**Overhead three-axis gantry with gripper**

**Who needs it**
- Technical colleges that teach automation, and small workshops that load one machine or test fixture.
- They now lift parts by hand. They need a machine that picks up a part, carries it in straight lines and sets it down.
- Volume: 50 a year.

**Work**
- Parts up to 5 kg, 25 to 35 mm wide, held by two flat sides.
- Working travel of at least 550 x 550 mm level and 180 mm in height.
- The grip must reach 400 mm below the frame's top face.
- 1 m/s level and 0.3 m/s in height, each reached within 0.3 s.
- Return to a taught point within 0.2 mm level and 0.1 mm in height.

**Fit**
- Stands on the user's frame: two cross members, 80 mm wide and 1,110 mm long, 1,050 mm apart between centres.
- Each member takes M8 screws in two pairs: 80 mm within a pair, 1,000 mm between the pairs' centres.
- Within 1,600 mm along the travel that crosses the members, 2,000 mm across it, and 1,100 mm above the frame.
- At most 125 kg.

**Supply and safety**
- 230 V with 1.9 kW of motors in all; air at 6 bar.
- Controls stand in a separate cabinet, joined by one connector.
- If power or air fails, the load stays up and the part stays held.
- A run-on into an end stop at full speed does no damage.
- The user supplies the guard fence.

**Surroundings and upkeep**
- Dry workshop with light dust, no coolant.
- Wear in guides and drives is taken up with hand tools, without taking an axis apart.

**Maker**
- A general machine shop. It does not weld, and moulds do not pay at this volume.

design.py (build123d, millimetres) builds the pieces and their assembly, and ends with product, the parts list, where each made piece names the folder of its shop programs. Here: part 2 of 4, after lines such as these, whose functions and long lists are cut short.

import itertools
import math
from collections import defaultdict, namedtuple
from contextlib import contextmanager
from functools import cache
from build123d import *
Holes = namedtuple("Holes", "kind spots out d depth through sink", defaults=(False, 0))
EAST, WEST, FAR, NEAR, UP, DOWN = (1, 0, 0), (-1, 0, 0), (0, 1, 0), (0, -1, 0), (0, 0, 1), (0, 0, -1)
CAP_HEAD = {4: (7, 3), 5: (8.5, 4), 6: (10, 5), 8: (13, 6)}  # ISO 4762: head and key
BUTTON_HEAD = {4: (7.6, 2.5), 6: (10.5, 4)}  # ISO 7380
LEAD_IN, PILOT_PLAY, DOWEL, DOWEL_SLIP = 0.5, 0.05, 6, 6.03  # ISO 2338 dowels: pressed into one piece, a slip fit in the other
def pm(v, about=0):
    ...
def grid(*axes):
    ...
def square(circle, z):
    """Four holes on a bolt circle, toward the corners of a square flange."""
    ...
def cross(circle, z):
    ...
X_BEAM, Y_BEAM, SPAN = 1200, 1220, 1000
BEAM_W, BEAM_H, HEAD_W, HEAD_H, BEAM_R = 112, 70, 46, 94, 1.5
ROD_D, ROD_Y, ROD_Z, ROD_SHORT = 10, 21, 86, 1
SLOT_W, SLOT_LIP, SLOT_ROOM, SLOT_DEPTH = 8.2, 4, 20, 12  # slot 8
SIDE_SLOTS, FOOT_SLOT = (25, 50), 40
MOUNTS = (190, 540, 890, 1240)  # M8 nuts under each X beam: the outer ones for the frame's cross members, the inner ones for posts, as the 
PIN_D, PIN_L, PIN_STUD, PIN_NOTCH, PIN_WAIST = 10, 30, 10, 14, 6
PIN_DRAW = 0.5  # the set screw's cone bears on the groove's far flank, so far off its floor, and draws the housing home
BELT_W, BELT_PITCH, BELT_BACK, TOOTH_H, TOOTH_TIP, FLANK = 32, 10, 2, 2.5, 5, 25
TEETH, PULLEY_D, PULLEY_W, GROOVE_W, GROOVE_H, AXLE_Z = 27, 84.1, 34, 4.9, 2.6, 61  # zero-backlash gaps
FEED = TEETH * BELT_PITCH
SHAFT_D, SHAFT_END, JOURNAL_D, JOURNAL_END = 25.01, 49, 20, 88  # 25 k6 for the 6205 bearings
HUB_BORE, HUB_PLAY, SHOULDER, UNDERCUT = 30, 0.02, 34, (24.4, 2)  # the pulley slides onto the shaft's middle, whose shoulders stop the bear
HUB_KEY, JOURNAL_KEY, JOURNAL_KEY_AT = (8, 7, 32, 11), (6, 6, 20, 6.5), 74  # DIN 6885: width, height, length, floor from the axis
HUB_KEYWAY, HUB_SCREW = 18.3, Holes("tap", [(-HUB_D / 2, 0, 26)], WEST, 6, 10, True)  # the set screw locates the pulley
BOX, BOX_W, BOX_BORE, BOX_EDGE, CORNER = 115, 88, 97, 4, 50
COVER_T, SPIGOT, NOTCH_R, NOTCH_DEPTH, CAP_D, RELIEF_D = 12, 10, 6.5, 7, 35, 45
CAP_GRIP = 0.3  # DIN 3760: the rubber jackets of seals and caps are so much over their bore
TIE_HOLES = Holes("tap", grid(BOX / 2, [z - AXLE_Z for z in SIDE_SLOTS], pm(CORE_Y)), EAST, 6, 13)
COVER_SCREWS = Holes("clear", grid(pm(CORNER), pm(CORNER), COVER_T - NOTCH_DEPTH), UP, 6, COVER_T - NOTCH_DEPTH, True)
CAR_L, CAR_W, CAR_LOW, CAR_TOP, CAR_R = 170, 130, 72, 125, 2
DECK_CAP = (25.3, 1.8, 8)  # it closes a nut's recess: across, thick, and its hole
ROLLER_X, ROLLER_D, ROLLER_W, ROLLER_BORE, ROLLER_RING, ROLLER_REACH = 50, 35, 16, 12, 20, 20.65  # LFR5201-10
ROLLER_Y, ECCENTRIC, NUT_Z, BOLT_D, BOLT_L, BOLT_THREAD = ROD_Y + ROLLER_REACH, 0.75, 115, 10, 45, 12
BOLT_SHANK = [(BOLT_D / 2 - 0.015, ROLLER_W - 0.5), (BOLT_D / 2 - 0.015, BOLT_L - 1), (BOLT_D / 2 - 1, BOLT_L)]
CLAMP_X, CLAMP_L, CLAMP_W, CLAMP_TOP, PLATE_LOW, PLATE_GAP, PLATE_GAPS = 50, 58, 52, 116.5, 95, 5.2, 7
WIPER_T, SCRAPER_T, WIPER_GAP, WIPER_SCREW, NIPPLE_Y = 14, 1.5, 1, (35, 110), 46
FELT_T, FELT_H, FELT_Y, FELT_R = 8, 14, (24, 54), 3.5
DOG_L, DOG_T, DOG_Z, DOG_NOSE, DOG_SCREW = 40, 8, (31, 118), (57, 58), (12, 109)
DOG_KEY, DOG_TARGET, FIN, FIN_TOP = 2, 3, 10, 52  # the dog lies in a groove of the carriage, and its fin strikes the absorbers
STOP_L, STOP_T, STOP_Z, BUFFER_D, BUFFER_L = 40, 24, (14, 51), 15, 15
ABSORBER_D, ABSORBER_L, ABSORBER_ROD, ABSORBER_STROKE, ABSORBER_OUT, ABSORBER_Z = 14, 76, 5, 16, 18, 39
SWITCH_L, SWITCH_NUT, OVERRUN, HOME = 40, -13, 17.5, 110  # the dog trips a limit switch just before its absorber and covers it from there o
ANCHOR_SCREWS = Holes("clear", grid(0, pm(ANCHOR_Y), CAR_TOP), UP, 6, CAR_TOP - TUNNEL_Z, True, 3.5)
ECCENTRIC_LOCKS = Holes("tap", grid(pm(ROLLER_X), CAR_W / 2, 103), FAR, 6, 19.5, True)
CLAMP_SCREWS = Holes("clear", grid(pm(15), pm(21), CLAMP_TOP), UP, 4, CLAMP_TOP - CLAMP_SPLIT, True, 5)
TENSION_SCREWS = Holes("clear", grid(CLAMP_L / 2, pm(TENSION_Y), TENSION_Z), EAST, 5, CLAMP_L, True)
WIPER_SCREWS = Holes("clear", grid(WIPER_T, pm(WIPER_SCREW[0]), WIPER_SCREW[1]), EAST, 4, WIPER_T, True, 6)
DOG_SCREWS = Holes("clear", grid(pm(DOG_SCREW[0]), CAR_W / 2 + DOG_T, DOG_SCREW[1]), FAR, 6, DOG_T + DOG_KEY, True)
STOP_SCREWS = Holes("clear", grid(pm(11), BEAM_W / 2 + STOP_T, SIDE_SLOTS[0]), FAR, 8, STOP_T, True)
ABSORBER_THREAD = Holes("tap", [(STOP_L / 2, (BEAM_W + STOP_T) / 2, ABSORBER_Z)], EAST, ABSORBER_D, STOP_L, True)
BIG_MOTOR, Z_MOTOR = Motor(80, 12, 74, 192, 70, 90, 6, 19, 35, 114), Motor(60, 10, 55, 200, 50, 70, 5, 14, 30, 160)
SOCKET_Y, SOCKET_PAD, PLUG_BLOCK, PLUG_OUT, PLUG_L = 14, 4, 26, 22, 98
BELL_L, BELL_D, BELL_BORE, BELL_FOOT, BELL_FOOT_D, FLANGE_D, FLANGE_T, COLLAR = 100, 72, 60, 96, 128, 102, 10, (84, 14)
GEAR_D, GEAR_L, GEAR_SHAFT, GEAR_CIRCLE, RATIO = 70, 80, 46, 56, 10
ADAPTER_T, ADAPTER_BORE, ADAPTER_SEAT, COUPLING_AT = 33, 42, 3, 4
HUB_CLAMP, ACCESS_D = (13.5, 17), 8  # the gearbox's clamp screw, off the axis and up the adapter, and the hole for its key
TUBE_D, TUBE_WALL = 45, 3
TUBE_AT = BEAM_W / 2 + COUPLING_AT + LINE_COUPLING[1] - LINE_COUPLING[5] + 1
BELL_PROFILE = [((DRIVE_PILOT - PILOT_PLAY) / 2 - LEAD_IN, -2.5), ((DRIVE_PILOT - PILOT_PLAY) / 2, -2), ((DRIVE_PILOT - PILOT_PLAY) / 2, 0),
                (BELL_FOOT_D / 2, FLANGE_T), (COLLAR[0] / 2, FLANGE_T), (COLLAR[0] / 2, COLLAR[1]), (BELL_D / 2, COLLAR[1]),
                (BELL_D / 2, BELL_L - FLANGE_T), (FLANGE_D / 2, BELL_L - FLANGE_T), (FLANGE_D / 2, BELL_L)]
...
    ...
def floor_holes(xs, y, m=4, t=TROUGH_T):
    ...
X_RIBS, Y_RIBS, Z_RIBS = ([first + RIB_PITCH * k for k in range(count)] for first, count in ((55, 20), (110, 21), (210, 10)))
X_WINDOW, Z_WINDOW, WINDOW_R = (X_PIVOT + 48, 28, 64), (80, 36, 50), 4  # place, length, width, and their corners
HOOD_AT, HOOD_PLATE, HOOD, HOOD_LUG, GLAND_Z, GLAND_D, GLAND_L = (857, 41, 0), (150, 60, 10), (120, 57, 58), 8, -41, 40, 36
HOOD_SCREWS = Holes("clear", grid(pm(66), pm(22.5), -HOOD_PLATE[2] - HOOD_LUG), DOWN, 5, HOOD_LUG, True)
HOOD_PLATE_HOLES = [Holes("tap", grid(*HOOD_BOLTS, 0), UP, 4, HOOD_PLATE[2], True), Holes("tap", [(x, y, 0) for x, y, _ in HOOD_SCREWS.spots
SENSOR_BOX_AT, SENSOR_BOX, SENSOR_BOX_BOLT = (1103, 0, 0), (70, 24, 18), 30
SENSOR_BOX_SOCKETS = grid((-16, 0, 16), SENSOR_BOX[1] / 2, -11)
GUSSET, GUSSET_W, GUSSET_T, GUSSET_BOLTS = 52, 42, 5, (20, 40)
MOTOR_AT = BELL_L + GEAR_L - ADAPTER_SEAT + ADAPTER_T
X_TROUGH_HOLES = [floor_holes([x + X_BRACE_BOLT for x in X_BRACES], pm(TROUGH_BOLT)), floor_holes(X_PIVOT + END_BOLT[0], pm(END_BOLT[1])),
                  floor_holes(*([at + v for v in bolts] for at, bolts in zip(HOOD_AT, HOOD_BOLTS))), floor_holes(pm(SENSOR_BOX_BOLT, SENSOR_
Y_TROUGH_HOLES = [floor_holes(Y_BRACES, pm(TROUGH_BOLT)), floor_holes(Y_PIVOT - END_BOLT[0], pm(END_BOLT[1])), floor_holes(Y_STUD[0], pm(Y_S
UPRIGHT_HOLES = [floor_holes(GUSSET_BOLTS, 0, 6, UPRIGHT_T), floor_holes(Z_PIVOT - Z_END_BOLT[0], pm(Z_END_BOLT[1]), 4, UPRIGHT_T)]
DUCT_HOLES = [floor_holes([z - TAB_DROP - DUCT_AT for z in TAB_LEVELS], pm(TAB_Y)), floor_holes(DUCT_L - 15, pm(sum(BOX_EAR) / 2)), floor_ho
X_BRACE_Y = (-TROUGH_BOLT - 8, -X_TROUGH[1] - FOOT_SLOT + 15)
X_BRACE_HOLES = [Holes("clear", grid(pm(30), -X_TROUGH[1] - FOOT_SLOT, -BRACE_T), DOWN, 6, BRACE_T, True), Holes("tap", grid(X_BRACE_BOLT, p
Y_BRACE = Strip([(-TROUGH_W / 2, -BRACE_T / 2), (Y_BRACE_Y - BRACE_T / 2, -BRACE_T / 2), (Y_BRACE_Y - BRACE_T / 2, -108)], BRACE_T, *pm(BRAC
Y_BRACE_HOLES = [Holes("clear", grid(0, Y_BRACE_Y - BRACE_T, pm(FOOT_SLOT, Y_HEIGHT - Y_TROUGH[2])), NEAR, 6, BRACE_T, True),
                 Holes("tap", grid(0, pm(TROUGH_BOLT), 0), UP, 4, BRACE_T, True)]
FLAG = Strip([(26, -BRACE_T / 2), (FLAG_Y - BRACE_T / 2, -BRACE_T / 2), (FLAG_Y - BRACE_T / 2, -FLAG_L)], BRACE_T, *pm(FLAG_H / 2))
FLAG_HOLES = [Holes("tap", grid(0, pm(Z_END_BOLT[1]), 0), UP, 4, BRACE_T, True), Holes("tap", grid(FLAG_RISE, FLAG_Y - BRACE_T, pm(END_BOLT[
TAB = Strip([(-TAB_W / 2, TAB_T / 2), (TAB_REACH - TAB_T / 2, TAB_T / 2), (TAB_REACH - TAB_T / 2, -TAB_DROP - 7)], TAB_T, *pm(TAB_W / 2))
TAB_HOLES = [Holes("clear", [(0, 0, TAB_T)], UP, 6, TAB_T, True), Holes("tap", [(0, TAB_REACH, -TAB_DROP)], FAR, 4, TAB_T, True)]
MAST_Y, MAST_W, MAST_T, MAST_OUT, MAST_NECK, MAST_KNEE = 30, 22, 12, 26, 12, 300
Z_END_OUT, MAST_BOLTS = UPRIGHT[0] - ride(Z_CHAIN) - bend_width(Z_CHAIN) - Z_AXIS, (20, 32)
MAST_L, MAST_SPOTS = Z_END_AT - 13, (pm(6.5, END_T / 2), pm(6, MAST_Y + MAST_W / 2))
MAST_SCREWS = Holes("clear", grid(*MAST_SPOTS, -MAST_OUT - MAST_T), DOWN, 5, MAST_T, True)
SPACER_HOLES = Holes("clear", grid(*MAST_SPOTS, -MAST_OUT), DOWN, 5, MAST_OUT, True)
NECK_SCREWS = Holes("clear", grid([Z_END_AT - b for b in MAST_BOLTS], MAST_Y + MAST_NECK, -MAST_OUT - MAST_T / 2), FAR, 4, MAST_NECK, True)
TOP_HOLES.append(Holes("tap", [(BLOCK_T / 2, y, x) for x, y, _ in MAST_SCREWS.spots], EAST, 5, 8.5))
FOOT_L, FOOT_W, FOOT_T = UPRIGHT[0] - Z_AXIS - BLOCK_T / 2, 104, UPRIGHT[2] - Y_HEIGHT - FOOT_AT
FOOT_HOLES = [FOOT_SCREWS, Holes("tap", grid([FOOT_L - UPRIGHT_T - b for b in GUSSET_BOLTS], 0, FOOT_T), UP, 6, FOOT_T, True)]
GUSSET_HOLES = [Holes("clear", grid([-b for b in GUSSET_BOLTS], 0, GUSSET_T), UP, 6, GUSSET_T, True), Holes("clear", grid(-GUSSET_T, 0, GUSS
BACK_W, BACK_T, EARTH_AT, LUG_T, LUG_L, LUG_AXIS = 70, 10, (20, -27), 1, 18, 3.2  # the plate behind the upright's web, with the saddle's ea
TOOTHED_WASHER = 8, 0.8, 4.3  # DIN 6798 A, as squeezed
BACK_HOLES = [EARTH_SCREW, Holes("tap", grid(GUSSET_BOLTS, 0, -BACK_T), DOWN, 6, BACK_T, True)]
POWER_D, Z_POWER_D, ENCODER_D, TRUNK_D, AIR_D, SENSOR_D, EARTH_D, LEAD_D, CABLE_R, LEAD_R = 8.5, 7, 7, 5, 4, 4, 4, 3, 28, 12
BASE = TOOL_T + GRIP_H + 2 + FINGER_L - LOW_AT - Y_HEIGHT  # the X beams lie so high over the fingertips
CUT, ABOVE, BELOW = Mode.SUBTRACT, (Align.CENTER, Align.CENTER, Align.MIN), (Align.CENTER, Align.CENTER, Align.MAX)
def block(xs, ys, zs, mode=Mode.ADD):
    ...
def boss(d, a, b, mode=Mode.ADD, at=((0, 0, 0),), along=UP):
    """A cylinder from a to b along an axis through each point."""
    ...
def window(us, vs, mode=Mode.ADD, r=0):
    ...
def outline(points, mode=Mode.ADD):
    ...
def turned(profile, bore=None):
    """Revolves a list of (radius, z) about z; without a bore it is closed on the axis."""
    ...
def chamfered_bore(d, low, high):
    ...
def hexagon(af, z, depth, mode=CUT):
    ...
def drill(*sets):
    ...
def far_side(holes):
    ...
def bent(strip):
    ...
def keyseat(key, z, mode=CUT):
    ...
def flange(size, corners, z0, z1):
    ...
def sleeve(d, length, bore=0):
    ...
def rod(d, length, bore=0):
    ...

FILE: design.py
def make_switch_dog():
    with BuildPart() as p:
        inner, outer = CAR_W / 2 - DOG_KEY, CAR_W / 2 + DOG_T
        with BuildSketch(Plane.YZ):
            outline([(DOG_NOSE[0], DOG_Z[0]), (outer, DOG_Z[0]), (outer, DOG_Z[1]), (inner, DOG_Z[1]), (inner, DOG_NOSE[1]), DOG_NOSE])
        extrude(amount=DOG_L / 2, both=True)
        with BuildSketch(Plane.XZ.offset(-outer)):
            for s in (-1, 1):
                window((s * FIN / 2, s * DOG_L), (0, FIN_TOP), r=4.5)
        extrude(amount=outer - DOG_NOSE[0] - DOG_TARGET, mode=CUT)
        drill(DOG_SCREWS)
    return p.part


def make_stop_block():
    with BuildPart() as p:
        block(pm(STOP_L / 2), (BEAM_W / 2, BEAM_W / 2 + STOP_T), STOP_Z)
        drill(STOP_SCREWS, ABSORBER_THREAD)
    return p.part


# ================================================================ made pieces: drives and bridge
def make_coupling_housing():
    with BuildPart() as p:
        turned(BELL_PROFILE, chamfered_bore(BELL_BORE, BELL_PROFILE[0][1], BELL_L))
        for size, z in ((BELL_FOOT, 0), (BIG_MOTOR.flange, BELL_L - FLANGE_T)):
            with BuildSketch(Plane.XY.offset(z)):
                Circle(BELL_FOOT_D)
                Rectangle(size, size, mode=CUT)
            extrude(amount=FLANGE_T, mode=CUT)
        drill(*BELL_HOLES)
    return p.part


def make_motor_adapter():
    with BuildPart() as p:
        flange(BIG_MOTOR.flange, FLANGE_D, 0, ADAPTER_T)
        drill(*ADAPTER_HOLES)
    return p.part


def make_connecting_tube():
    return sleeve(TUBE_D, SPAN - 2 * TUBE_AT, TUBE_D - 2 * TUBE_WALL)


def bracket_section(stock=0):
    with BuildSketch() as section:
        window(BRACKET_X, (-stock, BRACKET_FOOT))
        window((BRACKET_X[0], BRACKET_FACE), (0, BRACKET_FOOT + stock))
        window((BRACKET_FACE - stock, BRACKET_FACE + BRACKET_T), (0, BRACKET_H))
        fillet(section.vertices().sort_by_distance((BRACKET_FACE + BRACKET_T, BRACKET_FOOT, 0))[0], 2.5)
    return section.sketch


def make_bridge_bracket():
    with BuildPart() as p:
        extrude(Plane.XZ * bracket_section(), BRACKET_W / 2, both=True)
        drill(*BRACKET_HOLES)
    return p.part


# ================================================================ made pieces: Z table and tool
def make_z_adapter():
    with BuildPart() as p:
        block((0, Z_ADAPTER_T), pm(Z_ADAPTER_W / 2), (-BLOCK / 2, FOOT_AT))
        drill(*Z_ADAPTER_HOLES)
    return p.part


def make_guide_block():
    with BuildPart() as p:
        Box(BLOCK_T, BLOCK, BLOCK)
        drill(*BLOCK_HOLES)
        boss(CLIP_D, 0, CLIP_GROOVE, CUT, CLIP_SPOTS)
    return p.part


def make_bushing_spacer():
    waist, (low, high) = GREASE_WAIST[0] / 2, pm(GREASE_WAIST[1] / 2, SPACER_L / 2)
    with BuildPart() as p:
        turned([(SPACER_D / 2, 0), (SPACER_D / 2, low), (waist, low), (waist, high), (SPACER_D / 2, high), (SPACER_D / 2, SPACER_L)], grid(SPACER_BORE / 2, (SPACER_L, 0)))
        drill(SPACER_PORT)
    return p.part


def make_nut_ring():
    with BuildPart() as p:
        turned(NUT_RING_PROFILE, grid(SCREW_WAY / 2, (NUT_RING_T, 0)))
        drill(SPANNER_HOLES)
    return p.part


def make_guide_shaft():
    return rod(GUIDE_D, GUIDE_L, GUIDE_D - 2 * GUIDE_WALL)


def end_plate(holes):
    with BuildPart() as p:
        Box(BLOCK_T, BLOCK, END_T, align=ABOVE)
        drill(*END_HOLES, *holes)
        for s in (-1, 1):
            block(pm(SLIT / 2), (s * GUIDE_Y, s * BLOCK / 2), (0, END_T), CUT)
    return p.part


def make_top_plate():
    return end_plate(TOP_HOLES)


def make_lower_plate():
    return end_plate(LOW_HOLES)


def make_stop_post():
    with BuildPart() as p:
        boss(POST_D, 0, POST_L)
        drill(*POST_HOLES)
    return p.part


def make_z_coupling_housing():
    with BuildPart() as p:
        turned(Z_BELL_PROFILE, Z_BELL_BORE)
        Box(*Z_BELL_FLANGE, 3 * Z_BELL_L, mode=Mode.INTERSECT)
        drill(*Z_BELL_HOLES)
    return p.part


def make_gripper_adapter():
    with BuildPart() as p:
        Box(BLOCK_T, TOOL_L, TOOL_T, align=BELOW)
        with BuildSketch():
            SlotCenterPoint((0, TOOL_L / 2), (0, GUIDE_Y), TOOL_NOTCH)
        extrude(amount=-TOOL_T, mode=CUT)
        drill(*TOOL_HOLES)
    return p.part


def make_finger():
    with BuildPart() as p:
        front, back = pm(FINGER_W / 2)
        with BuildSketch(Plane.XZ) as blade:
            outline([(front, 0), (front, -FINGER_L), (front + TIP_W, -FINGER_L), (front + TIP_W + 8, -FINGER_STEP), (back, -FINGER_STEP), (back, 0)])
            fillet(blade.vertices().filter_by_position(Axis.Y, -FINGER_L - 1, -1), 4.5)
        extrude(amount=FINGER_T / 2, both=True)
        inside = Plane.XZ.offset(FINGER_T / 2)
        with BuildSketch(inside):
            RectangleRounded(TANG_W + PILOT_PLAY, 2 * (TANG_L + 5), PAD_R)
        extrude(amount=-TANG_KEY, mode=CUT)
        with BuildSketch(inside):
            with Locations(PAD_AT):
                RectangleRounded(PAD_W, PAD_L, PAD_R)
        extrude(amount=-PAD_SINK, mode=CUT)
        drill(FINGER_SCREWS)
    return p.part


def make_near_finger():
    with BuildPart() as p:
        add(make_finger())
        mirror(about=Plane.XZ, mode=Mode.REPLACE)
    return p.part


def make_finger_pad():
    with BuildPart() as p:
        with BuildSketch():
            RectangleRounded(PAD_W - 0.2, PAD_L - 0.2, PAD_R)
        extrude(amount=PAD_T)
    return p.part


def make_upright_foot():
    with BuildPart() as p:
        block((0, FOOT_L), pm(FOOT_W / 2), (0, FOOT_T))
        chamfer(p.edges().filter_by(Axis.Z).group_by(Axis.X)[-1], 8)
        drill(*FOOT_HOLES)
    return p.part


def make_back_plate():
    with BuildPart() as p:
        block((0, GUSSET), pm(BACK_W / 2), (-BACK_T, 0))
        drill(*BACK_HOLES)
    return p.part


def make_connector_plate():
    with BuildPart() as p:
        Box(*HOOD_PLATE, align=BELOW)
        drill(*HOOD_PLATE_HOLES)
    return p.part


def make_mast_spacer():
    with BuildPart() as p:
        block((0, END_T), (MAST_Y, MAST_Y + MAST_W), (-MAST_OUT, 0))
        drill(SPACER_HOLES)
    return p.part


# ================================================================ made pieces: sheet metal
def trough(strip, holes, ribs=(), opening=None):
    with BuildPart() as p:
        bent(strip)
        for z, mode in ((strip.t, Mode.ADD), (0, CUT)) if ribs else ():
            with BuildSketch(Plane.XY.offset(z)):
                with Locations(*grid(ribs, 0)):
                    RectangleRounded(RIB_W + 2 * RIB_H, RIB_L[strip.t] + 2 * RIB_H, RIB_H + 2)
            extrude(amount=RIB_H, taper=45, mode=mode)
        if opening:
            with BuildSketch():
                window(pm(opening[1] / 2, opening[0]), pm(opening[2] / 2), r=WINDOW_R)
            extrude(amount=strip.t, mode=CUT)
        drill(*holes)
    return p.part


def make_x_trough():
    return trough(channel(X_TROUGH_L), X_TROUGH_HOLES, X_RIBS, X_WINDOW)


def make_y_trough():
    return trough(channel(Y_TROUGH_L), Y_TROUGH_HOLES, Y_RIBS)


def make_upright():
    return trough(channel(UPRIGHT_L, UPRIGHT_H, UPRIGHT_T), UPRIGHT_HOLES, Z_RIBS, Z_WINDOW)


def make_cable_duct():
    with BuildPart() as p:
        add(trough(channel(DUCT_L), DUCT_HOLES))
        with BuildSketch():
            window((PLUG_WAY[0], 2 * DUCT_L), pm(PLUG_WAY[1] / 2), r=WINDOW_R)
        extrude(amount=TROUGH_T, mode=CUT)
    return p.part


def make_x_trough_bracket():
    with BuildPart() as p:
        with BuildSketch():
            window(pm(BRACE_W / 2), X_BRACE_Y, r=3)
        extrude(amount=-BRACE_T)
        drill(*X_BRACE_HOLES)
    return p.part


def make_y_trough_bracket():
    with BuildPart() as p:
        bent(Y_BRACE)
        drill(*Y_BRACE_HOLES)
    return p.part


def make_chain_driver():
    with BuildPart() as p:
        bent(FLAG)
        drill(*FLAG_HOLES)
    return p.part


def make_duct_tab():
    with BuildPart() as p:
        bent(TAB)
        fillet(p.edges().filter_by(Axis.Z).group_by(Axis.Y)[0], TAB_W / 2 - 0.3)
        drill(*TAB_HOLES)
    return p.part


def make_chain_mast():
    with BuildPart() as p:
        foot, neck = MAST_Y + MAST_W, MAST_Y + MAST_NECK
        with BuildSketch(Plane.XY.offset(-MAST_OUT)):
            outline([(0, MAST_Y), (MAST_L, MAST_Y), (MAST_L, neck), (MAST_KNEE, neck), (2 * END_T, foot), (0, foot)])
        extrude(amount=-MAST_T)
        drill(MAST_SCREWS, NECK_SCREWS)
    return p.part


# ================================================================ bought pieces
def make_cap_screw(m, length):
    head, key = CAP_HEAD[m]
    with BuildPart() as p:
        turned([(m / 2 - 0.5, -length), (m / 2, 0.5 - length), (m / 2, 0), (head / 2, 0), (head / 2, 0.9 * m), (head / 2 - 0.08 * m, m)])
        hexagon(key, m, 0.55 * m)
    return p.part


def make_button_screw(m, length):
    head, key = BUTTON_HEAD[m]
    with BuildPart() as p:
        turned([(m / 2 - 0.5, -length), (m / 2, 0.5 - length), (m / 2, 0), (head / 2, 0), (head / 2, 0.075 * m), (head / 2 - 0.1 * m, 0.225 * m), (0.64 * key, 0.55 * m)])
        hexagon(key, 0.55 * m, 0.325 * m)
    return p.part


def make_set_screw(m, length, point):
    with BuildPart() as p:
        turned([(point / 2, -length), (m / 2, (m - point) / 2 - length), (m / 2, 0)])
        hexagon(m / 2, 0, 0.6 * m)
    return p.part


def make_nut(m, af, high):
    with BuildPart() as p:
        hexagon(af, high, high, Mode.ADD)
        boss(m, 0, high, CUT)
    return p.part


def make_dowel(length):
    with BuildPart() as p:
        boss(DOWEL, 0, length)
        chamfer(p.edges().filter_by(GeomType.CIRCLE), 0.6)
    return p.part


def make_slot_nut(m):
    """The small ribs that bite through the beam's anodising are left off"""
    with BuildPart() as p:
        block(pm(10), pm(8), (-SLOT_LIP - 6, -SLOT_LIP))
        block(pm(10), pm(3.9), (-SLOT_LIP, -1))
        boss(m, -SLOT_DEPTH, 0, CUT)
    return p.part


def make_switch_nut():
    with BuildPart() as p:
        block(pm(6), pm(6), (-SLOT_LIP - 4, -SLOT_LIP))
        block(pm(6), pm(3.9), (-SLOT_LIP, -1))
        boss(4, -SLOT_DEPTH, 0, CUT)
    return p.part

def make_slot_cover(length):
    y = SLOT_W / 2
    half = [(y + 0.4, 0.4), (y + 0.8, 0), (y, 0), (y, -SLOT_LIP), (y + 0.4, -SLOT_LIP), (y - 0.3, -SLOT_LIP - 1.5), (y - 0.7, -SLOT_LIP - 1.5), (y - 0.7, -1)]
    with BuildPart() as p:
        with BuildSketch(Plane.YZ):
            outline(half + [(-u, v) for u, v in reversed(half)])
        extrude(amount=length)
    return p.part


def make_key(key):
    with BuildPart() as p:
        keyseat(key, 0, Mode.ADD)
    return p.part


def make_inner_ring(bearing):
    bore, ring, _, width = bearing
    with BuildPart() as p:
        boss(ring, 0, width)
        boss(ring + 1.5, *pm(width / 4, width / 2))
        boss(bore, 0, width, CUT)
    return p.part


def make_outer_ring(bearing):
    _, ring, outside, width = bearing
    with BuildPart() as p:
        boss(outside, 0, width)
        boss(ring + 0.1, 0, width, CUT)
        boss(ring + 1.6, *pm(width / 4 + 0.05, width / 2), CUT)
    return p.part


def make_track_roller():
    with BuildPart() as p:
        with BuildSketch(Plane.XZ):
            window((ROLLER_RING / 2 + 0.05, ROLLER_D / 2), (0.5, ROLLER_W - 0.5))
            with Locations((ROLLER_REACH + 0.05, ROLLER_W / 2)):
                Circle(ROD_D / 2 + 0.05, mode=CUT)
        revolve(axis=Axis.Z)
    return p.part


def make_circlip(groove, bore):
    with BuildPart() as p:
        with BuildSketch():
            Circle(groove / 2)
            Circle(bore / 2, mode=CUT)
            window((-groove, 0), pm(3), CUT)
        extrude(amount=1.2)
    return p.part


def make_belt(length):
    """Drawn endless: the belt is really cut between the two clamps"""
    centres, root = length + BOX, PULLEY_D / 2
    foot, teeth = TOOTH_TIP / 2 + TOOTH_H * math.tan(math.radians(FLANK)), []
    for k in range(round((2 * centres + FEED) / BELT_PITCH)):
        back, s = divmod((k + 0.5) * BELT_PITCH, centres + FEED / 2)
        x = centres - min(s, centres) if back else min(s, centres)
        a = math.pi * back + 2 * math.pi * max(s - centres, 0) / FEED
        for u, v in ((-foot, root), (-TOOTH_TIP / 2, root - TOOTH_H), (TOOTH_TIP / 2, root - TOOTH_H), (foot, root)):
            teeth.append((x + u * math.cos(a) + v * math.sin(a), v * math.cos(a) - u * math.sin(a)))
    with BuildPart() as p:
        with BuildSketch(Plane.XZ):
            with Locations((centres / 2, 0)):
                SlotCenterToCenter(centres, PULLEY_D + 2 * BELT_BACK)
            outline(teeth, CUT)
        extrude(amount=BELT_W / 2, both=True)
    return p.part


def make_sealing_cap():
    """A cup, open toward the bearing."""
    r, high, wall = (CAP_D + CAP_GRIP) / 2, 4, 1.2
    with BuildPart() as p:
        turned([(r - wall, high - wall), (r - wall, 0), (r, 0), (r, high)])
    return p.part


def make_buffer():
    with BuildPart() as p:
        turned([(2, -8), (2, 0), (BUFFER_D / 2, 0), (BUFFER_D / 2, BUFFER_L - 1), (BUFFER_D / 2 - 1, BUFFER_L)])
    return p.part


def make_absorber():
    with BuildPart() as p:
        boss(ABSORBER_D, -ABSORBER_L, 0)
        chamfer(p.edges().filter_by(GeomType.CIRCLE), 1)
        boss(ABSORBER_ROD + 0.05, -2 * ABSORBER_STROKE - 1, 0, CUT)
        hexagon(5, 4 - ABSORBER_L, 4)
    return p.part


def make_grease_nipple():
    with BuildPart() as p:
        turned([(3, -6), (3, 0), (4, 0), (4, 3)], [(2.6, 3), (1, 1.4), (1, -6)])
        hexagon(7, 3, 9, Mode.INTERSECT)
    return p.part


def make_oil_nipple():
    with BuildPart() as p:
        turned([(1.5, -6), (1.5, 0), (3, 0), (3, 2)], [(1.8, 2), (0.6, 0.8), (0.6, -6)])
        hexagon(5, 2, 8, Mode.INTERSECT)
    return p.part


def make_slot_switch():
    """It drops in through the slot's mouth; the set screw of a slot nut pins its tongue to the floor."""
    with BuildPart() as p:
        block((SWITCH_NUT + 7, SWITCH_L / 2), pm(3.9), (-SLOT_DEPTH, 0))
        block(pm(SWITCH_L / 2), pm(3.9), (-SLOT_DEPTH, 2 - SLOT_DEPTH))
    return p.part


def make_coupling(sizes, keyed):
    """Two clamp hubs with an elastomer star between them. The tube's hub is two half shells, so that the tube lifts out."""
    d, length, bore_a, bore_b, depth_a, depth_b = sizes
    with BuildPart() as p:
        turned([(d / 2 - 1, 0), (d / 2, 1), (d / 2, length / 2 - 2), (d / 2 - 2, length / 2 - 2), (d / 2 - 2, length / 2 + 2), (d / 2, length / 2 + 2), (d / 2, length - 1), (d / 2 - 1, length)])
        for k, (bore, zs, z) in enumerate(((bore_a, (0, depth_a), 8), (bore_b, (length - depth_b, length), length - 8))):
            boss(bore, *zs, CUT)
            for s in pm(1) if bore == TUBE_D else (-1,):
                block((s * d, 0), pm(0.75), pm(8, z), CUT)
                boss(6, 4, d, CUT, [(s * (d + bore) / 4, 0, z)], NEAR)
            if k < keyed:
                block((0, bore / 2 + 2.8), pm(JOURNAL_KEY[0] / 2), zs, CUT)
    return p.part


def make_gearbox():
    with BuildPart() as p:
        flange(BIG_MOTOR.flange, FLANGE_D, 0, FLANGE_T)
        pilot, body = BELL_BORE / 2 - 0.01, GEAR_D / 2 - 0.01
        turned([(pilot - LEAD_IN, -3), (pilot, -2.5), (pilot, 0), (body, 0), (body, GEAR_L - LEAD_IN), (body - LEAD_IN, GEAR_L)])
        for d, low, high in ((25.1, -3, 8), (46.1, 8, 50), (36.1, 50, GEAR_L)):
            boss(d, low, high, CUT)
        boss(5, -10, 0, CUT, cross(GEAR_CIRCLE, GEAR_L))
        drill(GEAR_SCREWS)
    return p.part


def make_gearbox_output():
    with BuildPart() as p:
        turned([(JOURNAL_D / 2 - 1, -GEAR_SHAFT), (JOURNAL_D / 2, 1 - GEAR_SHAFT), (JOURNAL_D / 2, -4), (12.5, -4), (12.5, 8.1), (23, 8.1), (23, 49.9)])
        keyseat(JOURNAL_KEY, 14 - GEAR_SHAFT, Mode.ADD)
    return p.part


def make_gearbox_input():
    with BuildPart() as p:
        boss(36, 50.1, GEAR_L + 22)
        boss(BIG_MOTOR.shaft, GEAR_L - 7, GEAR_L + 22, CUT)
        block((0, 18), pm(0.75), (GEAR_L + 4, GEAR_L + 22), CUT)
        screw = [(HUB_CLAMP[0], 0, GEAR_L - ADAPTER_SEAT + HUB_CLAMP[1])]
        for d, start, end, mode in ((9.5, 4.5, 18, CUT), (8.5, 4.5, 9.5, Mode.ADD), (4, 6.5, 9.5, CUT)):
            boss(d, start, end, mode, screw, FAR)
    return p.part


def motor_screws(m):
    return Holes("clear", square(m.circle, m.flange_t), UP, m.screw, m.flange_t, True)


def make_servo(m):
    with BuildPart() as p:
        flange(m.flange, m.circle + 2 * m.screw + 2, 0, m.flange_t)
        boss(m.pilot - 0.02, -3, 0)
        flute = CAP_HEAD[m.screw][0] / 2 + 1.2
        corner = square(m.circle, 0)[-1][0] - flute
        with BuildSketch(Plane.XY.offset(m.flange_t)):
            Rectangle(m.body, m.body)
            with PolarLocations(0, 4):
                window((corner, m.body), (corner, m.body), CUT, flute)
        extrude(amount=m.length - m.flange_t)
        chamfer(p.edges().group_by(Axis.Z)[-1], 1.5)
        block((m.body / 2 - 2, m.body / 2 + SOCKET_PAD), pm(corner), (90, m.length - 2))
        sockets = grid(m.body / 2, pm(SOCKET_Y), m.socket)
        boss(20, -6, 12, at=sockets, along=EAST)
        for x, y, z in sockets:
            block((x, x + 12), pm(1.5, y), pm(11, z))
        boss(m.shaft + 0.1, -3, 20, CUT)
        boss(m.body / 2 + 5, 20, 120, CUT)
        drill(motor_screws(m))
    return p.part


def make_rotor(m):
    with BuildPart() as p:
        turned([(m.shaft / 2 - 1, -m.shaft_l), (m.shaft / 2, 1 - m.shaft_l), (m.shaft / 2, 20.1), (m.body / 4 + 2, 20.1), (m.body / 4 + 2, 119.9)])
    return p.part


def make_angle_plug():
    """Its barrel lies along z, its keyed mouth looks toward -x."""
    with BuildPart() as p:
        block((SOCKET_PAD - PLUG_OUT, PLUG_BLOCK / 2), pm(PLUG_BLOCK / 2), pm(PLUG_BLOCK / 2))
        fillet(p.edges().filter_by(Axis.X), 3)
        turned([(10, 12), (10, 17), (12.5, 17), (12.5, 38), (11, 39), (11, 72), (12, 73), (12, 86), (8, 90), (7, PLUG_L)])
        boss(20, -PLUG_OUT, 12.5 - PLUG_OUT, CUT, along=EAST)
        block((-PLUG_OUT, 12.5 - PLUG_OUT), pm(1.6), pm(11.2), CUT)
    return p.part


def make_ball_screw():
    low, seat = LOOSE_AT, TOP_AT + END_T - FIXED_SEAT
    top = TOP_AT + END_T + Z_COUPLING_AT + 18
    with BuildPart() as p:
        turned([(4.5, low - 2), (5, low - 1.5), (5, low + 8), (7, low + 8), (SCREW_D / 2, low + 9), (SCREW_D / 2, seat), (6, seat), (6, seat + 27), (5, seat + 28), (5, top - 0.5), (4.5, top)])
    return p.part


def make_locknut():
    with BuildPart() as p:
        turned([(9, 0), (9, 1), (11, 1), (11, 8)], [(6, 8), (6, 0)])
        with BuildSketch():
            with PolarLocations(11, 4):
                Rectangle(4, 3)
        extrude(amount=8, mode=CUT)
    return p.part


def make_ball_nut():
    with BuildPart() as p:
        boss(NUT_D - 0.02, 0, BUSH_L)
        chamfer(p.edges().filter_by(GeomType.CIRCLE), LEAD_IN)
        boss(SCREW_D + 0.1, 0, BUSH_L, CUT)
        keyseat((6.1, 3, 20, NUT_D / 2 - 2), BUSH_L / 2)
        boss(GREASE_HOLE, 0, NUT_D, CUT, [(0, 0, BUSH_L / 2)], WEST)
    return p.part


def make_gripper():
    with BuildPart() as p:
        Box(*GRIP_BODY, align=BELOW)
        block(pm(GRIP_GUIDE[0] / 2), pm(GRIP_GUIDE[1] / 2), (-GRIP_H, -GRIP_BODY[2]))
        chamfer(p.edges().filter_by(Axis.Z), 1)
        block(pm(11), pm(GRIP_GUIDE[1] / 2), (10 - GRIP_H, 26 - GRIP_H), CUT)
        block(pm(8), pm(GRIP_GUIDE[1] / 2), (-GRIP_H, 10 - GRIP_H), CUT)
        block(*VALVE)
        for port, out in SPARE_PORTS:
            boss(5, -5, 0, CUT, [port], out)
        boss(PROBE_D + 0.5, 0, GRIP_GUIDE[0], CUT, PROBES, EAST)
        boss(5, -6, 0, CUT, AIR_PORTS, FAR)
        boss(DOWEL_SLIP, -9, 0, CUT, grid(pm(TOOL_DOWEL), 0, 0))
        boss(4, -8, 0, CUT, SENSOR_THREADS, EAST)
        drill(GRIP_SCREWS)
    return p.part


def make_elbow():
    """A banjo on a hollow screw; the hose pushes into its arm."""
    with BuildPart() as p:
        turned([(2.5, -5), (2.5, 0), (4.5, 0), (4.5, ELBOW_OUT + 6)])
        boss(8, 0, ELBOW_L, at=[(0, 0, ELBOW_OUT)], along=EAST)
        boss(AIR_D, 0, ELBOW_L, CUT, [(0, 0, ELBOW_OUT)], EAST)
        boss(2.5, -5, ELBOW_OUT, CUT)
        hexagon(3, ELBOW_OUT + 6, 2.5)
    return p.part


def make_port_plug():
    with BuildPart() as p:
        turned([(2.5, -4), (2.5, 0), (5, 0), (5, 2.5), (4.5, 3)])
        hexagon(2.5, 3, 2.5)
    return p.part


def make_jaw():
    slide_z = 10.05 - GRIP_H, 25.95 - GRIP_H
    with BuildPart() as p:
        block(pm(JAW_FLANK), (FINGER_Y - 2, 46), slide_z)
        for s in (-1, 1):
            block((-JAW_FLANK, 3 - JAW_FLANK), (CAM_Y + s * CAM_W / 2, CAM_Y + s * 20), pm(3.5, SENSOR_SOCKET[2]), CUT)
        block((0.5, JAW_FLANK), (0, FINGER_Y), slide_z)
        block(pm(TANG_W / 2), (FINGER_Y - 2, 46), (-GRIP_H - 2, slide_z[0]))
        block(pm(TANG_W / 2), (FINGER_Y - 11, FINGER_Y + TANG_KEY), (-GRIP_H - 2 - TANG_L, 8 - GRIP_H))
        boss(5, 0, FINGER_Y + TANG_KEY, CUT, [(0, 0, z - GRIP_H - 2) for _, _, z in FINGER_SCREWS.spots], FAR)
    return p.part


def make_jaw_sensor():
    """A holder with both probes; its forked end is a cable clip."""
    x, _, z = SENSOR_SCREWS.spots[0]
    with BuildPart() as p:
        block((x - 10, x), (-72, SENSOR_SOCKET[1]), pm(7, z))
        boss(8, 0, 7, at=[SENSOR_SOCKET], along=FAR)
        boss(PROBE_D, JAW_FLANK + PROBE_GAP, x, at=PROBES, along=EAST)
        block((x - 10, x + 4), (-88, -72), (z - 18, z + 7))
        block((x - 5, x - 1), (-88, -72), (z - 18, z - 6), CUT)
        drill(SENSOR_SCREWS)
    return p.part


def make_sensor_plug():
    with BuildPart() as p:
        turned([(4, 8), (4, 0), (5, 0), (5, 10), (4.5, 10), (4.5, 20), (3, SENSOR_PLUG_L)])
    return p.part


def make_gusset():
    with BuildPart() as p:
        with BuildSketch(Plane.XZ):
            outline([(0, 0), (0, GUSSET), (-GUSSET_T, GUSSET), (-GUSSET, GUSSET_T), (-GUSSET, 0)])
        extrude(amount=GUSSET_W / 2, both=True)
        block((-GUSSET, -GUSSET_T), pm(GUSSET_W / 2 - 4), (GUSSET_T, GUSSET), CUT)
        drill(*GUSSET_HOLES)
    return p.part


def make_window_grommet():
    with BuildPart() as p:
        for lip, z, t, mode in ((2, -1.5, 1.5, Mode.ADD), (0, 0, UPRIGHT_T, Mode.ADD), (0.8, UPRIGHT_T, 1.5, Mode.ADD), (-2, -1.5, UPRIGHT_T + 3, CUT)):
            with BuildSketch(Plane.XY.offset(z)):
                RectangleRounded(Z_WINDOW[1] + 2 * lip, Z_WINDOW[2] + 2 * lip, WINDOW_R + lip)
            extrude(amount=t, mode=mode)
    return p.part


def make_edge_strip():
    with BuildPart() as p:
        block((-EDGING_T, EDGING_GRIP), pm(EDGING_L / 2), (-EDGING_T, TROUGH_T + EDGING_T))
        fillet(p.edges().filter_by(Axis.Y).group_by(Axis.X)[0], EDGING_T)
        block((0, EDGING_GRIP), pm(EDGING_L / 2), (0, TROUGH_T), CUT)
    return p.part


def make_cable_tie():
    """Drawn shut round the lines and the duct's floor, with its head behind the duct."""
    high = TROUGH_T + EDGING_T + POWER_D
    with BuildPart() as p:
        with BuildSketch(Plane.YZ):
            window(pm(STRAP_Y + STRAP_T / 2), (-STRAP_T, high + STRAP_T), r=2 * STRAP_T)
            window(pm(STRAP_Y - STRAP_T / 2), (0, high), CUT, STRAP_T)
        extrude(amount=STRAP_W / 2, both=True)
        Box(6, 6, 5, align=BELOW)
    return p.part


def make_earth_lug():
    with BuildPart() as p:
        boss(9, 0, LUG_T)
        block((0, LUG_L), pm(2.5), (0, LUG_T))
        boss(EARTH_D + 1.6, 8, LUG_L, at=[(0, 0, LUG_AXIS)], along=EAST)
        boss(EARTH_D, 10, LUG_L, CUT, [(0, 0, LUG_AXIS)], EAST)
        boss(4.3, 0, LUG_T, CUT)
    return p.part


def make_junction_box():
    """It stands on the duct's upper end by two ears, with its M8 sockets on the far side."""
    with BuildPart() as p:
        block((DUCT_L, DUCT_L + 102), pm(33), (-9, 34))
        with BuildSketch(Plane.XY.offset(34)):
            window((DUCT_L + 50, DUCT_L + 94), pm(29), r=12)
        extrude(amount=-14, mode=CUT)
        for s in (-1, 1):
            block((DUCT_L - 22, DUCT_L + 12), [s * y for y in BOX_EAR], (TROUGH_T, TROUGH_T + 9))
        boss(4, 0, 9, CUT, DUCT_HOLES[1].spots)
        boss(8, 0, 7, at=BOX_SOCKETS, along=FAR)
    return p.part


def make_sensor_box():
    with BuildPart() as p:
        Box(*SENSOR_BOX, align=BELOW)
        fillet(p.edges().filter_by(Axis.Z), 3)
        boss(4, -10.5, 0, CUT, grid(pm(SENSOR_BOX_BOLT), 0, 0))
        boss(8, 0, 7, at=SENSOR_BOX_SOCKETS, along=FAR)
    return p.part


def make_base_connector():
    """A surface housing with its wiring room, a frame of six modules, and the lever that locks the cabinet's hood on."""
    (length, width, high), top = HOOD, -HOOD_PLATE[2]
    low = top - high
    with BuildPart() as p:
        block(pm(length / 2), pm(width / 2), (low, top))
        block(pm(length / 2 + 12), pm(width / 2), (top - HOOD_LUG, top))
        block(pm(length / 2 - 2), pm(21.5), (low - 10, low))
        block(pm(length / 2 - 9), pm(width / 2 - 4), (low + 4, top - 4), CUT)
        for k in range(6):
            block(pm(6.5, 14.6 * (k - 2.5)), pm(15), (low - 10, low), CUT)
        for s in (-1, 1):
            block((s * (length / 2 - 2), s * (length / 2 + 1)), (-4, 34), (low - 9, low - 2))
        block(pm(length / 2), (28, 34), (low - 9, low - 2))
        boss(GLAND_D, -length, length, CUT, [(0, 0, GLAND_Z)], EAST)
        drill(HOOD_SCREWS)
    return p.part


def make_gland(lines):
    with BuildPart() as p:
        turned([(GLAND_D / 2, -8), (GLAND_D / 2, 0), (21, 0), (21, GLAND_L - 3), (18, GLAND_L)])
        for z, high in ((6, 6), (GLAND_L - 6, 14)):
            hexagon(43, z, high, Mode.ADD)
        for d, u, v in lines:
            boss(d, -8, GLAND_L, CUT, [(u, v, 0)])
    return p.part


def link_tube(c, x0, x1):
    block((x0, x1), pm(c.w / 2), pm(c.h / 2))
    block((x0, x1), pm(c.w / 2 - LINK_WALL), pm(c.h / 2 - LINK_LID), CUT)


def link_joint(c, x, pins):
    """One end of a link: inner cheeks with pins, or outer cheeks with their eyes. The chain bends toward +z."""
    s, ear = (1 if pins else -1), min(c.h / 2 - LINK_LID - 0.6, c.pitch / 2 - 2)
    relief = c.h / 2 * math.tan(math.radians(90 / c.bend + 1))
    with BuildSketch(Plane.XZ) as wedge:
        outline([(x + s, -c.h / 2), (x - s * 0.3, -c.h / 2), (x - s * 0.3, 0), (x - s * (relief + 0.3), c.h / 2), (x + s, c.h / 2)])
    extrude(wedge.sketch, c.w, both=True, mode=CUT)
    inside, split, at = c.w / 2 - LINK_WALL, c.w / 2 - LINK_WALL / 2, [(x, 0, 0)]
    for way in (NEAR, FAR):
        if pins:
            boss(2 * ear + 0.6, split - 0.1, c.w, CUT, at, way)
            boss(2 * ear, inside, split - 0.1, at=at, along=way)
            boss(LINK_PIN, inside, c.w / 2 - 0.2, at=at, along=way)
        else:
            boss(2 * ear + 0.6, inside, split + 0.1, CUT, at, way)
            boss(2 * ear, split + 0.1, c.w / 2, at=at, along=way)
            boss(LINK_PIN + 0.2, inside, c.w, CUT, at, way)
    if pins and c is not Z_CHAIN:
        with BuildSketch(Plane.XZ) as shields:
            with Locations((x, 0)):
                Circle(ear - 0.1)
                Circle(ear - 1.4, mode=CUT)
                Rectangle(15, c.h, mode=Mode.INTERSECT)
        extrude(shields.sketch, inside + 1, both=True)


def make_chain_link(c):
    with BuildPart() as p:
        link_tube(c, 0, c.pitch)
        if c is Z_CHAIN:
            for x in (0, c.pitch):
                block(pm(4.5, x), pm(c.w / 2 - LINK_WALL - 3), pm(c.h), CUT)
        link_joint(c, 0, False)
        link_joint(c, c.pitch, True)
    return p.part


def comb(c, reach, teeth, bar=None):
    for y in teeth:
        block(reach, pm(COMB_TOOTH / 2, y), COMB_Z)
    if bar:
        block(bar, pm(c.w / 2 - LINK_WALL), COMB_Z)


def end_screws(c):
    back, y = Z_END_BOLT if c is Z_CHAIN else END_BOLT
    return Holes("clear", grid(-back, pm(y), LINK_LID - c.h / 2), UP, 4, ride(c) - c.sheet - c.h / 2 + LINK_LID, True)


def make_fixed_end(c):
    length = Z_END if c is Z_CHAIN else FIXED_END
    with BuildPart() as p:
        link_tube(c, -length, 0)
        block((-length, -4), pm(c.w / 2), (c.sheet - ride(c), -c.h / 2))
        link_joint(c, 0, True)
        comb(c, (-5, 8), (-14, -5, 5, 14) if c is Z_CHAIN else range(-24, 25, 8), (-8, -5))
        drill(end_screws(c))
        boss(8, 5, c.h, CUT, end_screws(c).spots)
        if c is not Z_CHAIN:
            block((-length, -28), pm(c.w / 2 - LINK_WALL), (-c.h, 0), CUT)
    return p.part


MOVING_SCREWS = Holes("clear", grid(MOVING_END - 3, pm(END_BOLT[1]), -8), WEST, 4, 3, True)


def make_moving_end():
    c = X_CHAIN
    with BuildPart() as p:
        link_tube(c, 0, MOVING_END)
        block((0, MOVING_END), pm(c.w / 2 - LINK_WALL), (0, c.h), CUT)
        block((MOVING_END - 3, MOVING_END), pm(c.w / 2), pm(c.h / 2))
        link_joint(c, 0, False)
        comb(c, (-6, MOVING_END), (-26, -12, -4, 4, 12, 26))
        drill(MOVING_SCREWS)
    return p.part


Z_END_THREADS = grid(MAST_BOLTS, MAST_Y, BLOCK_T / 2 + MAST_OUT + MAST_T / 2 - Z_END_OUT)


def make_z_moving_end():
    c = Z_CHAIN
    with BuildPart() as p:
        link_tube(c, 0, Z_END - 2)
        block((14, Z_END - 2), (c.w / 2 - LINK_WALL, MAST_Y), pm(MAST_T / 2, Z_END_THREADS[0][2]))
        link_joint(c, 0, False)
        comb(c, (-4, 13), (-14, -5, 5, 14), (13, 16))
        boss(4, -9, 0, CUT, Z_END_THREADS, FAR)
    return p.part


# ================================================================ assembly: places, bodies, joints and order
places, bodies = defaultdict(list), defaultdict(list, frame=[])
joins, joints, couples, followers, loops, stops, cables, order = [], [], [], [], [], [], [], []
benches = [order]
WORLD, OVER = Pos(0, 0, BASE), Rot(180, 0, 0)
SIDES = {1: Location(), -1: OVER}
LOCKED = "M4", "M5x70", "M6x12", "M6x16"  # small and short screws and the belts' tension screws are set with thread lock


def spot(frame, p=(0, 0, 0)):
    return [round(v, 4) for v in (frame * Pos(*p)).position]


def heading(frame, v):
    return [round(c, 6) for c in (frame * Pos(*v)).position - frame.position]


def facing(p, out, x=None):
    return Plane(p, x_dir=x, z_dir=out).location


def place(piece, at, body, on=None, join="press"):
    places[piece].append(at)
    name = f"{piece}-{len(places[piece])}"
    bodies[body].append(name)
    if on:
        joins.append([name, on, join])
    return name


def step(names, frame=WORLD, *moves, **words):
    """A step of the order; the moves lead from the copies' place outward."""
    if len(moves) == 1:
        words.update({"from": heading(frame, Vector(moves[0]).normalized()), "travel": Vector(moves[0]).length})
    elif moves:
        words["path"] = [heading(frame, m) for m in moves]
    benches[-1].append({"put": [names] if isinstance(names, str) else list(names), **words})
    return names


def fit(piece, at, body, *moves, **held):
    return step(place(piece, at, body, **held), at, *moves)


@contextmanager
def group(name, frame, *moves):
    benches.append([])
    yield
    steps = benches.pop()
    benches[-1].append({"group": name, "steps": steps})
    step("@" + name, frame, *moves)


def screws(size, frame, holes, body, kind="Screw", lift=0, way=2, **words):
    seats = [frame * facing(p, holes.out) * Pos(0, 0, lift - holes.sink) for p in holes.spots]
    names = [place(f"{kind} {size}" + ", thread lock" * size.startswith(LOCKED), at, body) for at in seats]
    return step(names, seats[0], (0, 0, int(size.split("x")[1]) + holes.sink + way), **words)


def nuts(piece, frame, holes, body):
    seats = [frame * facing(p, far_side(holes).out) for p in far_side(holes).spots]
    step([place(piece, at, body) for at in seats], seats[0], (0, 0, 15))


def earth_stud(frame, p, toward, body):
    """A screw through a trough's floor, with toothed washer, lug and nut under it."""
    under = frame * facing((*p, 0), DOWN, toward)
    screws("M4x10", frame, floor_holes(*p), body, "Button screw")
    for piece, z in (("Toothed washer", 0), ("Earth lug", TOOTHED_WASHER[1]), ("Nut M4", TOOTHED_WASHER[1] + LUG_T)):
        fit(piece, under * Pos(0, 0, z), body, (0, 0, 12))


def hinge(name, on, frame, axis=UP, **words):
    joints.append({"name": name, "type": "hinge", "on": on, "moves": name, "at": spot(frame), "axis": heading(frame, axis), **words})


def slide(name, on, moves, frame, axis, reach):
    joints.append({"name": name, "type": "slide", "on": on, "moves": moves, "at": spot(frame), "axis": list(axis), "range": list(reach)})


def pulley_unit(name, at, base, spindle, journals=(), motor_side=0, housing="Pulley housing"):
    """A housing with its pulley, pinned to a beam's end. Returns the pulley and its shaft."""
    axle = at * Rot(0, 0, -90 if journals else 90)
    with group(name, at, (-PIN_L - 10, 0, 0)):
        fit(housing, at, base)
        step([place("Tie pin", at * facing(p, EAST), base) for p in TIE_HOLES.spots], at, (PIN_STUD + 5, 0, 0))
        with group(name + " spindle", at, (0, 0, 2 * JOURNAL_END)):
            shaft = fit(("Idler shaft", "Drive shaft", "Through shaft")[len(journals)], axle * SIDES[-1 if journals == (-1,) else 1], spindle)
            fit("Hub key", axle, spindle, (15, 0, 0))
            pulley = fit("Pulley", axle, spindle, (0, 0, 130))
            fit("Set screw M6x10, thread lock", axle * facing((-(HUB_BORE - HUB_PLAY) / 2 - 10, 0, HUB_SCREW.spots[0][2]), WEST), spindle, (0, 0, 15))
            for side in SIDES.values():
                fit("Pulley flange", axle * side * Pos(0, 0, PULLEY_W / 2), spindle, (0, 0, 80), on=pulley, join="crimp")
                seat = at * side * Pos(0, 0, SHOULDER)
                step([place("Pulley bearing inner", seat, spindle, shaft), place("Pulley bearing outer", seat, base)], seat, (0, 0, 60))
        for s, side in SIDES.items():
            face = at * side * Pos(0, 0, BOX_W / 2)
            cover = fit("Drive cover" if s == motor_side else "Side cover", face, base, (0, 0, 60))
            screws("M6x16", face, COVER_SCREWS, base)
            if s != motor_side:
                fit("Shaft seal" if s in journals else "Sealing cap", face * Pos(0, 0, 6), base, (0, 0, 45), on=cover)
            if s in journals:
                fit("Journal key", axle * side * Pos(0, 0, JOURNAL_KEY_AT), spindle, (15, 0, 0))
    for s in SIDES:
        seats = [at * facing((x + PIN_NOTCH, y, z + s * (PIN_WAIST / 2 + PIN_DRAW + 10)), (0, 0, s)) for x, y, z in TIE_HOLES.spots if s * z > 0]
        step([place("Cone set screw", seat, base) for seat in seats], seats[0], (0, 0, 25))
    return pulley, shaft


def belt_module(name, axis, at, length, station, travel, base, mover, lee, journals, motor_side, fixings, switches):
    """One module. lee is the side with dog, stops and eccentrics; fixings are the screws that will meet its slots."""
    start, end = BOX, BOX + length
    car = at * Pos(station, 0, 0) * Rot(0, 0, 0 if lee > 0 else 180)
    reach = FIN / 2 + ABSORBER_OUT + STOP_L / 2
    blocks = [at * Pos(station + t + s * reach, 0, 0) * Rot(0, 0, 0 if lee > 0 else 180) for s, t in zip((-1, 1), travel)]
    beam_copy = fit(f"{axis} beam", at * Pos(start, 0, 0), base)
    rods = {s: step(place(f"{axis} guide rod", at * facing((start + ROD_SHORT / 2, s * ROD_Y, ROD_Z), EAST), base, beam_copy, "crimp"), at, (0, s * ROD_D, 0)) for s in SIDES}
    slot_nuts = [(at.inverse() * facing(spot(frame, p), heading(frame, holes.out), heading(at, EAST)), "Slot nut" if holes.d == 6 else "Slot nut M8")
                 for frame, holes in [*fixings, *((b, STOP_SCREWS) for b in blocks)] for p in far_side(holes).spots]
    slot_nuts += [(facing(p, DOWN, EAST), "Mounting nut") for p in grid(MOUNTS, pm(FOOT_SLOT), 0) if axis == "X"]
    for seat, piece in sorted(slot_nuts, key=lambda n: n[0].position.X):
        fit(piece, at * seat, base, (end - seat.position.X + 20, 0, 0), on=beam_copy if piece == "Mounting nut" else None, join="clamp")
    slot = at * facing((0, lee * BEAM_W / 2, SIDE_SLOTS[1]), (0, lee, 0), EAST)
    for x in reversed(switches):
        fit("Limit switch", slot * Pos(x, 0, 0), base, (0, 0, 15))
        fit("Switch nut", slot * Pos(x + SWITCH_NUT, 0, 0), base, (start - x, 0, 0))
        fit("Set screw M4x10", slot * Pos(x + SWITCH_NUT, 0, 0), base, (0, 0, 15))
    for x, piece, gap in zip(switches, ("Slot cover", "Short slot cover", "Short slot cover"), (5, 5, 50)):
        if x + 180 < end:
            fit(piece, slot * Pos(x + SWITCH_L / 2 + gap, 0, 0), base, (0, 0, 10), on=beam_copy, join="snap")
    before = {copy for names in bodies.values() for copy in names}
    with group(f"{name} carriage", at, (-station - CAR_L / 2, 0, 0)):
        carriage = fit("Carriage", car, mover)
        for x, y in grid(pm(ROLLER_X), pm(ROLLER_Y)):
            stud = car * Pos(x, y, ROD_Z - ROLLER_W / 2)
            hub, wheel = stud * Pos(ECCENTRIC if y > 0 else 0, 0, 0), f"roller {len(places['Track roller']) + 1}"
            with group(wheel + " set", stud, (0, 0, -60)):
                fit("Eccentric bolt" if y > 0 else "Roller bolt", stud, mover)
                _, roller = step([place("Track roller inner", hub, mover), place("Track roller", hub, wheel)], hub, (0, 0, 50))
                fit("Washer M10", stud * Pos(0, 0, ROLLER_W), mover, (0, 0, 35))
            fit("Nut M10, thread lock", car * Pos(x, y, NUT_Z), mover, (0, 0, 15))
            if y > 0:
                fit("Set screw M6x10, thread lock", car * facing((x, y + BOLT_SHANK[0][0] + 10, ECCENTRIC_LOCKS.spots[0][2]), FAR), mover, (0, 0, 25))
            if x < 0 and axis == "X":
                fit("Deck cap", car * Pos(x, y, CAR_TOP - DECK_CAP[1]), mover, (0, 0, 10), on=carriage)
            hinge(wheel, mover, hub * Pos(0, 0, ROLLER_W / 2))
            couples.append({"follows": wheel, "drive": axis, "between": [roller, rods[lee if y > 0 else -lee]], "friction": True})
    rolled_away = {"aside": {copy: heading(at, (-CAR_L - 100, 0, 0)) for names in bodies.values() for copy in names if copy not in before}}
    ends = at * facing((BOX / 2, 0, AXLE_Z), NEAR, EAST), at * facing((end + BOX / 2, 0, AXLE_Z), FAR, WEST)
    idler, _ = pulley_unit(f"{name} idler end", ends[0], base, f"{name} idler")
    pulley, shaft = pulley_unit(f"{name} drive end", ends[1], base, f"{axis} shaft", journals, motor_side, "Y drive housing" if axis == "Y" else "Pulley housing")
    halves = [car, car * Rot(0, 0, 180)]
    belt = step(place(f"{axis} belt", at * Pos(BOX / 2, 0, AXLE_Z), base), in_place="threaded")
    # With the carriage rolled away, the belt's ends are clamped and drawn to the anchor. Then the carriage comes back and is screwed to the anchor from above.
    clamps = [half * Pos(CLAMP_X, 0, 0) for half in halves]
    for clamp in clamps:
        plate = step(place("Toothed plate", clamp, mover), clamp, (0, CLAMP_W + 10, 0), **rolled_away)
        step(place("Clamp body", clamp, mover), clamp, (0, 0, 15), **rolled_away)
        screws("M4x16", clamp, CLAMP_SCREWS, mover, **rolled_away)
    step(place("Belt anchor", car, mover), car, (0, 0, 20), **rolled_away)
    for clamp in clamps:
        screws("M5x70", clamp, TENSION_SCREWS, mover, way=10, **rolled_away)
    screws("M6x12", car, ANCHOR_SCREWS, mover, "Button screw")
    for k, half in enumerate(halves):
        face = half * Pos(CAR_L / 2 + SCRAPER_T, 0, 0)
        with group(f"{name} wiper {k + 1}", face, (10, 0, 0), (0, 0, 60)):
            fit("Wiper cap", face, mover)
            for s in SIDES:
                step(place("Felt", face * facing((FELT_T / 2, 0, ROD_Z), (s, 0, 0), (0, s, 0)), mover), face, (-15, 0, 0))
                fit("Oil nipple", face * facing((WIPER_T, s * NIPPLE_Y, ROD_Z), EAST), mover, (0, 0, 10))
            fit("Scraper plate", face * facing((-SCRAPER_T, 0, 0), EAST, FAR), mover, (0, 0, -10))
        screws("M4x16", face, WIPER_SCREWS, mover)
    dog = fit("Switch dog", car, mover, (0, 20, 0))
    screws("M6x20", car, DOG_SCREWS, mover)
    sense = 1 if axis == "X" else -1
    for s, t, frame in zip((lee, -lee), travel, blocks):
        nose, plunger = frame * facing((s * (STOP_L / 2 + ABSORBER_OUT), *ABSORBER_THREAD.spots[0][1:]), (s, 0, 0), UP), f"absorber {len(places['Stop block']) + 1}"
        with group(plunger + " set", frame, (0, 20, 0)):
            fit("Stop block", frame, base)
            absorber, tip = step([place("Shock absorber", nose, base), place("Absorber rod", nose * Pos(0, 0, -ABSORBER_STROKE), plunger)], nose, (0, 0, ABSORBER_L))
            fit("Absorber nut", nose * Pos(0, 0, -ABSORBER_OUT - STOP_L) * OVER, base, (0, 0, 25))
        screws("M8x35", frame, STOP_SCREWS, base)
        slide(plunger, base, plunger, nose, heading(nose, UP), (-ABSORBER_STROKE, 0))
        followers.append({"joint": plunger, "between": [tip, dog], "toward": 1})
        stops.append({"joint": axis, "at": sense * t, "between": [dog, absorber]})
    hinge(f"{name} idler", base, ends[0], DOWN)
    if motor_side:
        hinge(f"{axis} shaft", base, ends[1])
        couples.append({"follows": f"{axis} shaft", "drive": axis, "ratio": sense * 360 / FEED, "between": [pulley, plate], "belt": belt})
    couples.append({"follows": f"{name} idler", "drive": f"{axis} shaft", "between": [idler, pulley], "belt": belt})
    return ends[1] * Rot(0, 0, -90), shaft


def plugs(at, m, motor, body, turn=0):
    """A motor's power and encoder plugs. Returns where their cables leave."""
    seats = [at * Pos(m.body / 2 + PLUG_OUT, y, m.socket) * Rot(turn, 0, 0) for y in pm(SOCKET_Y)]
    for piece, seat in zip(("Power plug", "Encoder plug"), seats):
        fit(piece, seat, body, (20, 0, 0), on=motor)
    return [seat * Pos(0, 0, PLUG_L) for seat in seats]

def geared_drive(axis, at, axle, shaft, base):
    """Coupling, housing, gearbox, adapter and servo. On Y the rear flange screws also hold the duct's tabs."""
    spindle, rotor, gear, motor = f"{axis} shaft", f"{axis} rotor", at * Pos(0, 0, BELL_L), at * Pos(0, 0, MOTOR_AT)

    def flange_screws(size, frame, holes):
        for p in holes.spots[2:] if axis == "Y" else ():
            fit("Duct tab", frame * Pos(*p) * Rot(0, 0, -90), base, (0, 30, 0))
        screws(size, frame, holes._replace(spots=holes.spots[:2]), base)
        screws("M6x25" if axis == "Y" else size, frame, holes._replace(spots=holes.spots[2:]), base, lift=TAB_T * (axis == "Y"))

    coupling = fit("Drive coupling", axle * Pos(0, 0, COUPLING_AT), spindle, (0, 0, 40), on=shaft, join="clamp")
    fit("Coupling housing", at, base, (0, 0, BELL_L))
    screws("M6x20", at, BELL_SCREWS, base, way=BELL_L)
    _, output, hub = step([place("Gearbox", gear, base), place("Gearbox output", axle * Pos(0, 0, BELL_L), spindle, coupling, "clamp"),
                           place("Gearbox input", gear, rotor)], at, (0, 0, 60))
    flange_screws("M6x20", gear, GEAR_SCREWS)
    adapter = fit("Motor adapter", motor * Pos(0, 0, -ADAPTER_T), base, (0, 0, 40))
    screws("M5x20", motor * Pos(0, 0, -ADAPTER_T), ADAPTER_SCREWS, base)
    case, _ = step([place("Servo motor", motor, base), place("Servo rotor", motor, rotor, hub, "clamp")], at, (0, 0, 50))
    flange_screws("M6x25", motor, motor_screws(BIG_MOTOR))
    fit("Access plug", motor * Pos(0, 0, -ADAPTER_T) * facing(ADAPTER_HOLES[-1].spots[0], NEAR), base, (0, 0, -10), on=adapter)
    hinge(rotor, base, motor, UP if axis == "Y" else DOWN)
    couples.append({"follows": rotor, "drive": spindle, "ratio": RATIO, "between": [hub, output], "unit": True})
    return plugs(motor, BIG_MOTOR, case, base, 180 * (axis == "Y"))


def link_count(c):
    return round(c.fixed + c.bend + c.moving)


def link_headings(c, travel):
    """The direction of each link, both ends included, with the moving end so far toward the bend."""

    def laid(start, turn):
        return [min(max((k + 0.5 - start) * turn, 0), 180) for k in range(link_count(c))]

    def reach(fn, start, turn):
        return c.pitch * sum(fn(math.radians(a)) for a in laid(start, turn))

    def solve(fn, low, high):
        for _ in range(30):
            low, high = ((low + high) / 2, high) if fn((low + high) / 2) < 0 else (low, (low + high) / 2)
        return low

    def turn_at(start):
        return solve(lambda t: bend_width(c) - reach(math.sin, start, t), 140 / c.bend, 200 / c.bend)

    first = solve(lambda s: reach(math.cos, s, turn_at(s)) - (c.fixed - c.moving) * c.pitch - travel, 1, c.fixed + c.moving + 0.5)
    return [0, *laid(first, turn_at(first)), 180]


@cache
def link_turns(c, travel):
    way = link_headings(c, travel)
    return [round(b - a, 6) for a, b in zip(way, way[1:])]


def chain_frames(c, first):
    """The frame of each link and of the moving end, from the first pivot on."""
    frames = [first * Pos(-c.pitch, 0, 0)]
    for turn in link_turns(c, 0):
        frames.append(frames[-1] * Pos(c.pitch, 0, 0) * Rot(0, -turn, 0))
    return frames[1:]


def link_pivots(axis, c):
    """The pivot that each link swings on: the first few hang on the fixed end, the others on the moving end."""
    return {f"{axis} chain {n}": n - (n <= CLOSING_PIVOT) for n in range(1, link_count(c) + 1)}
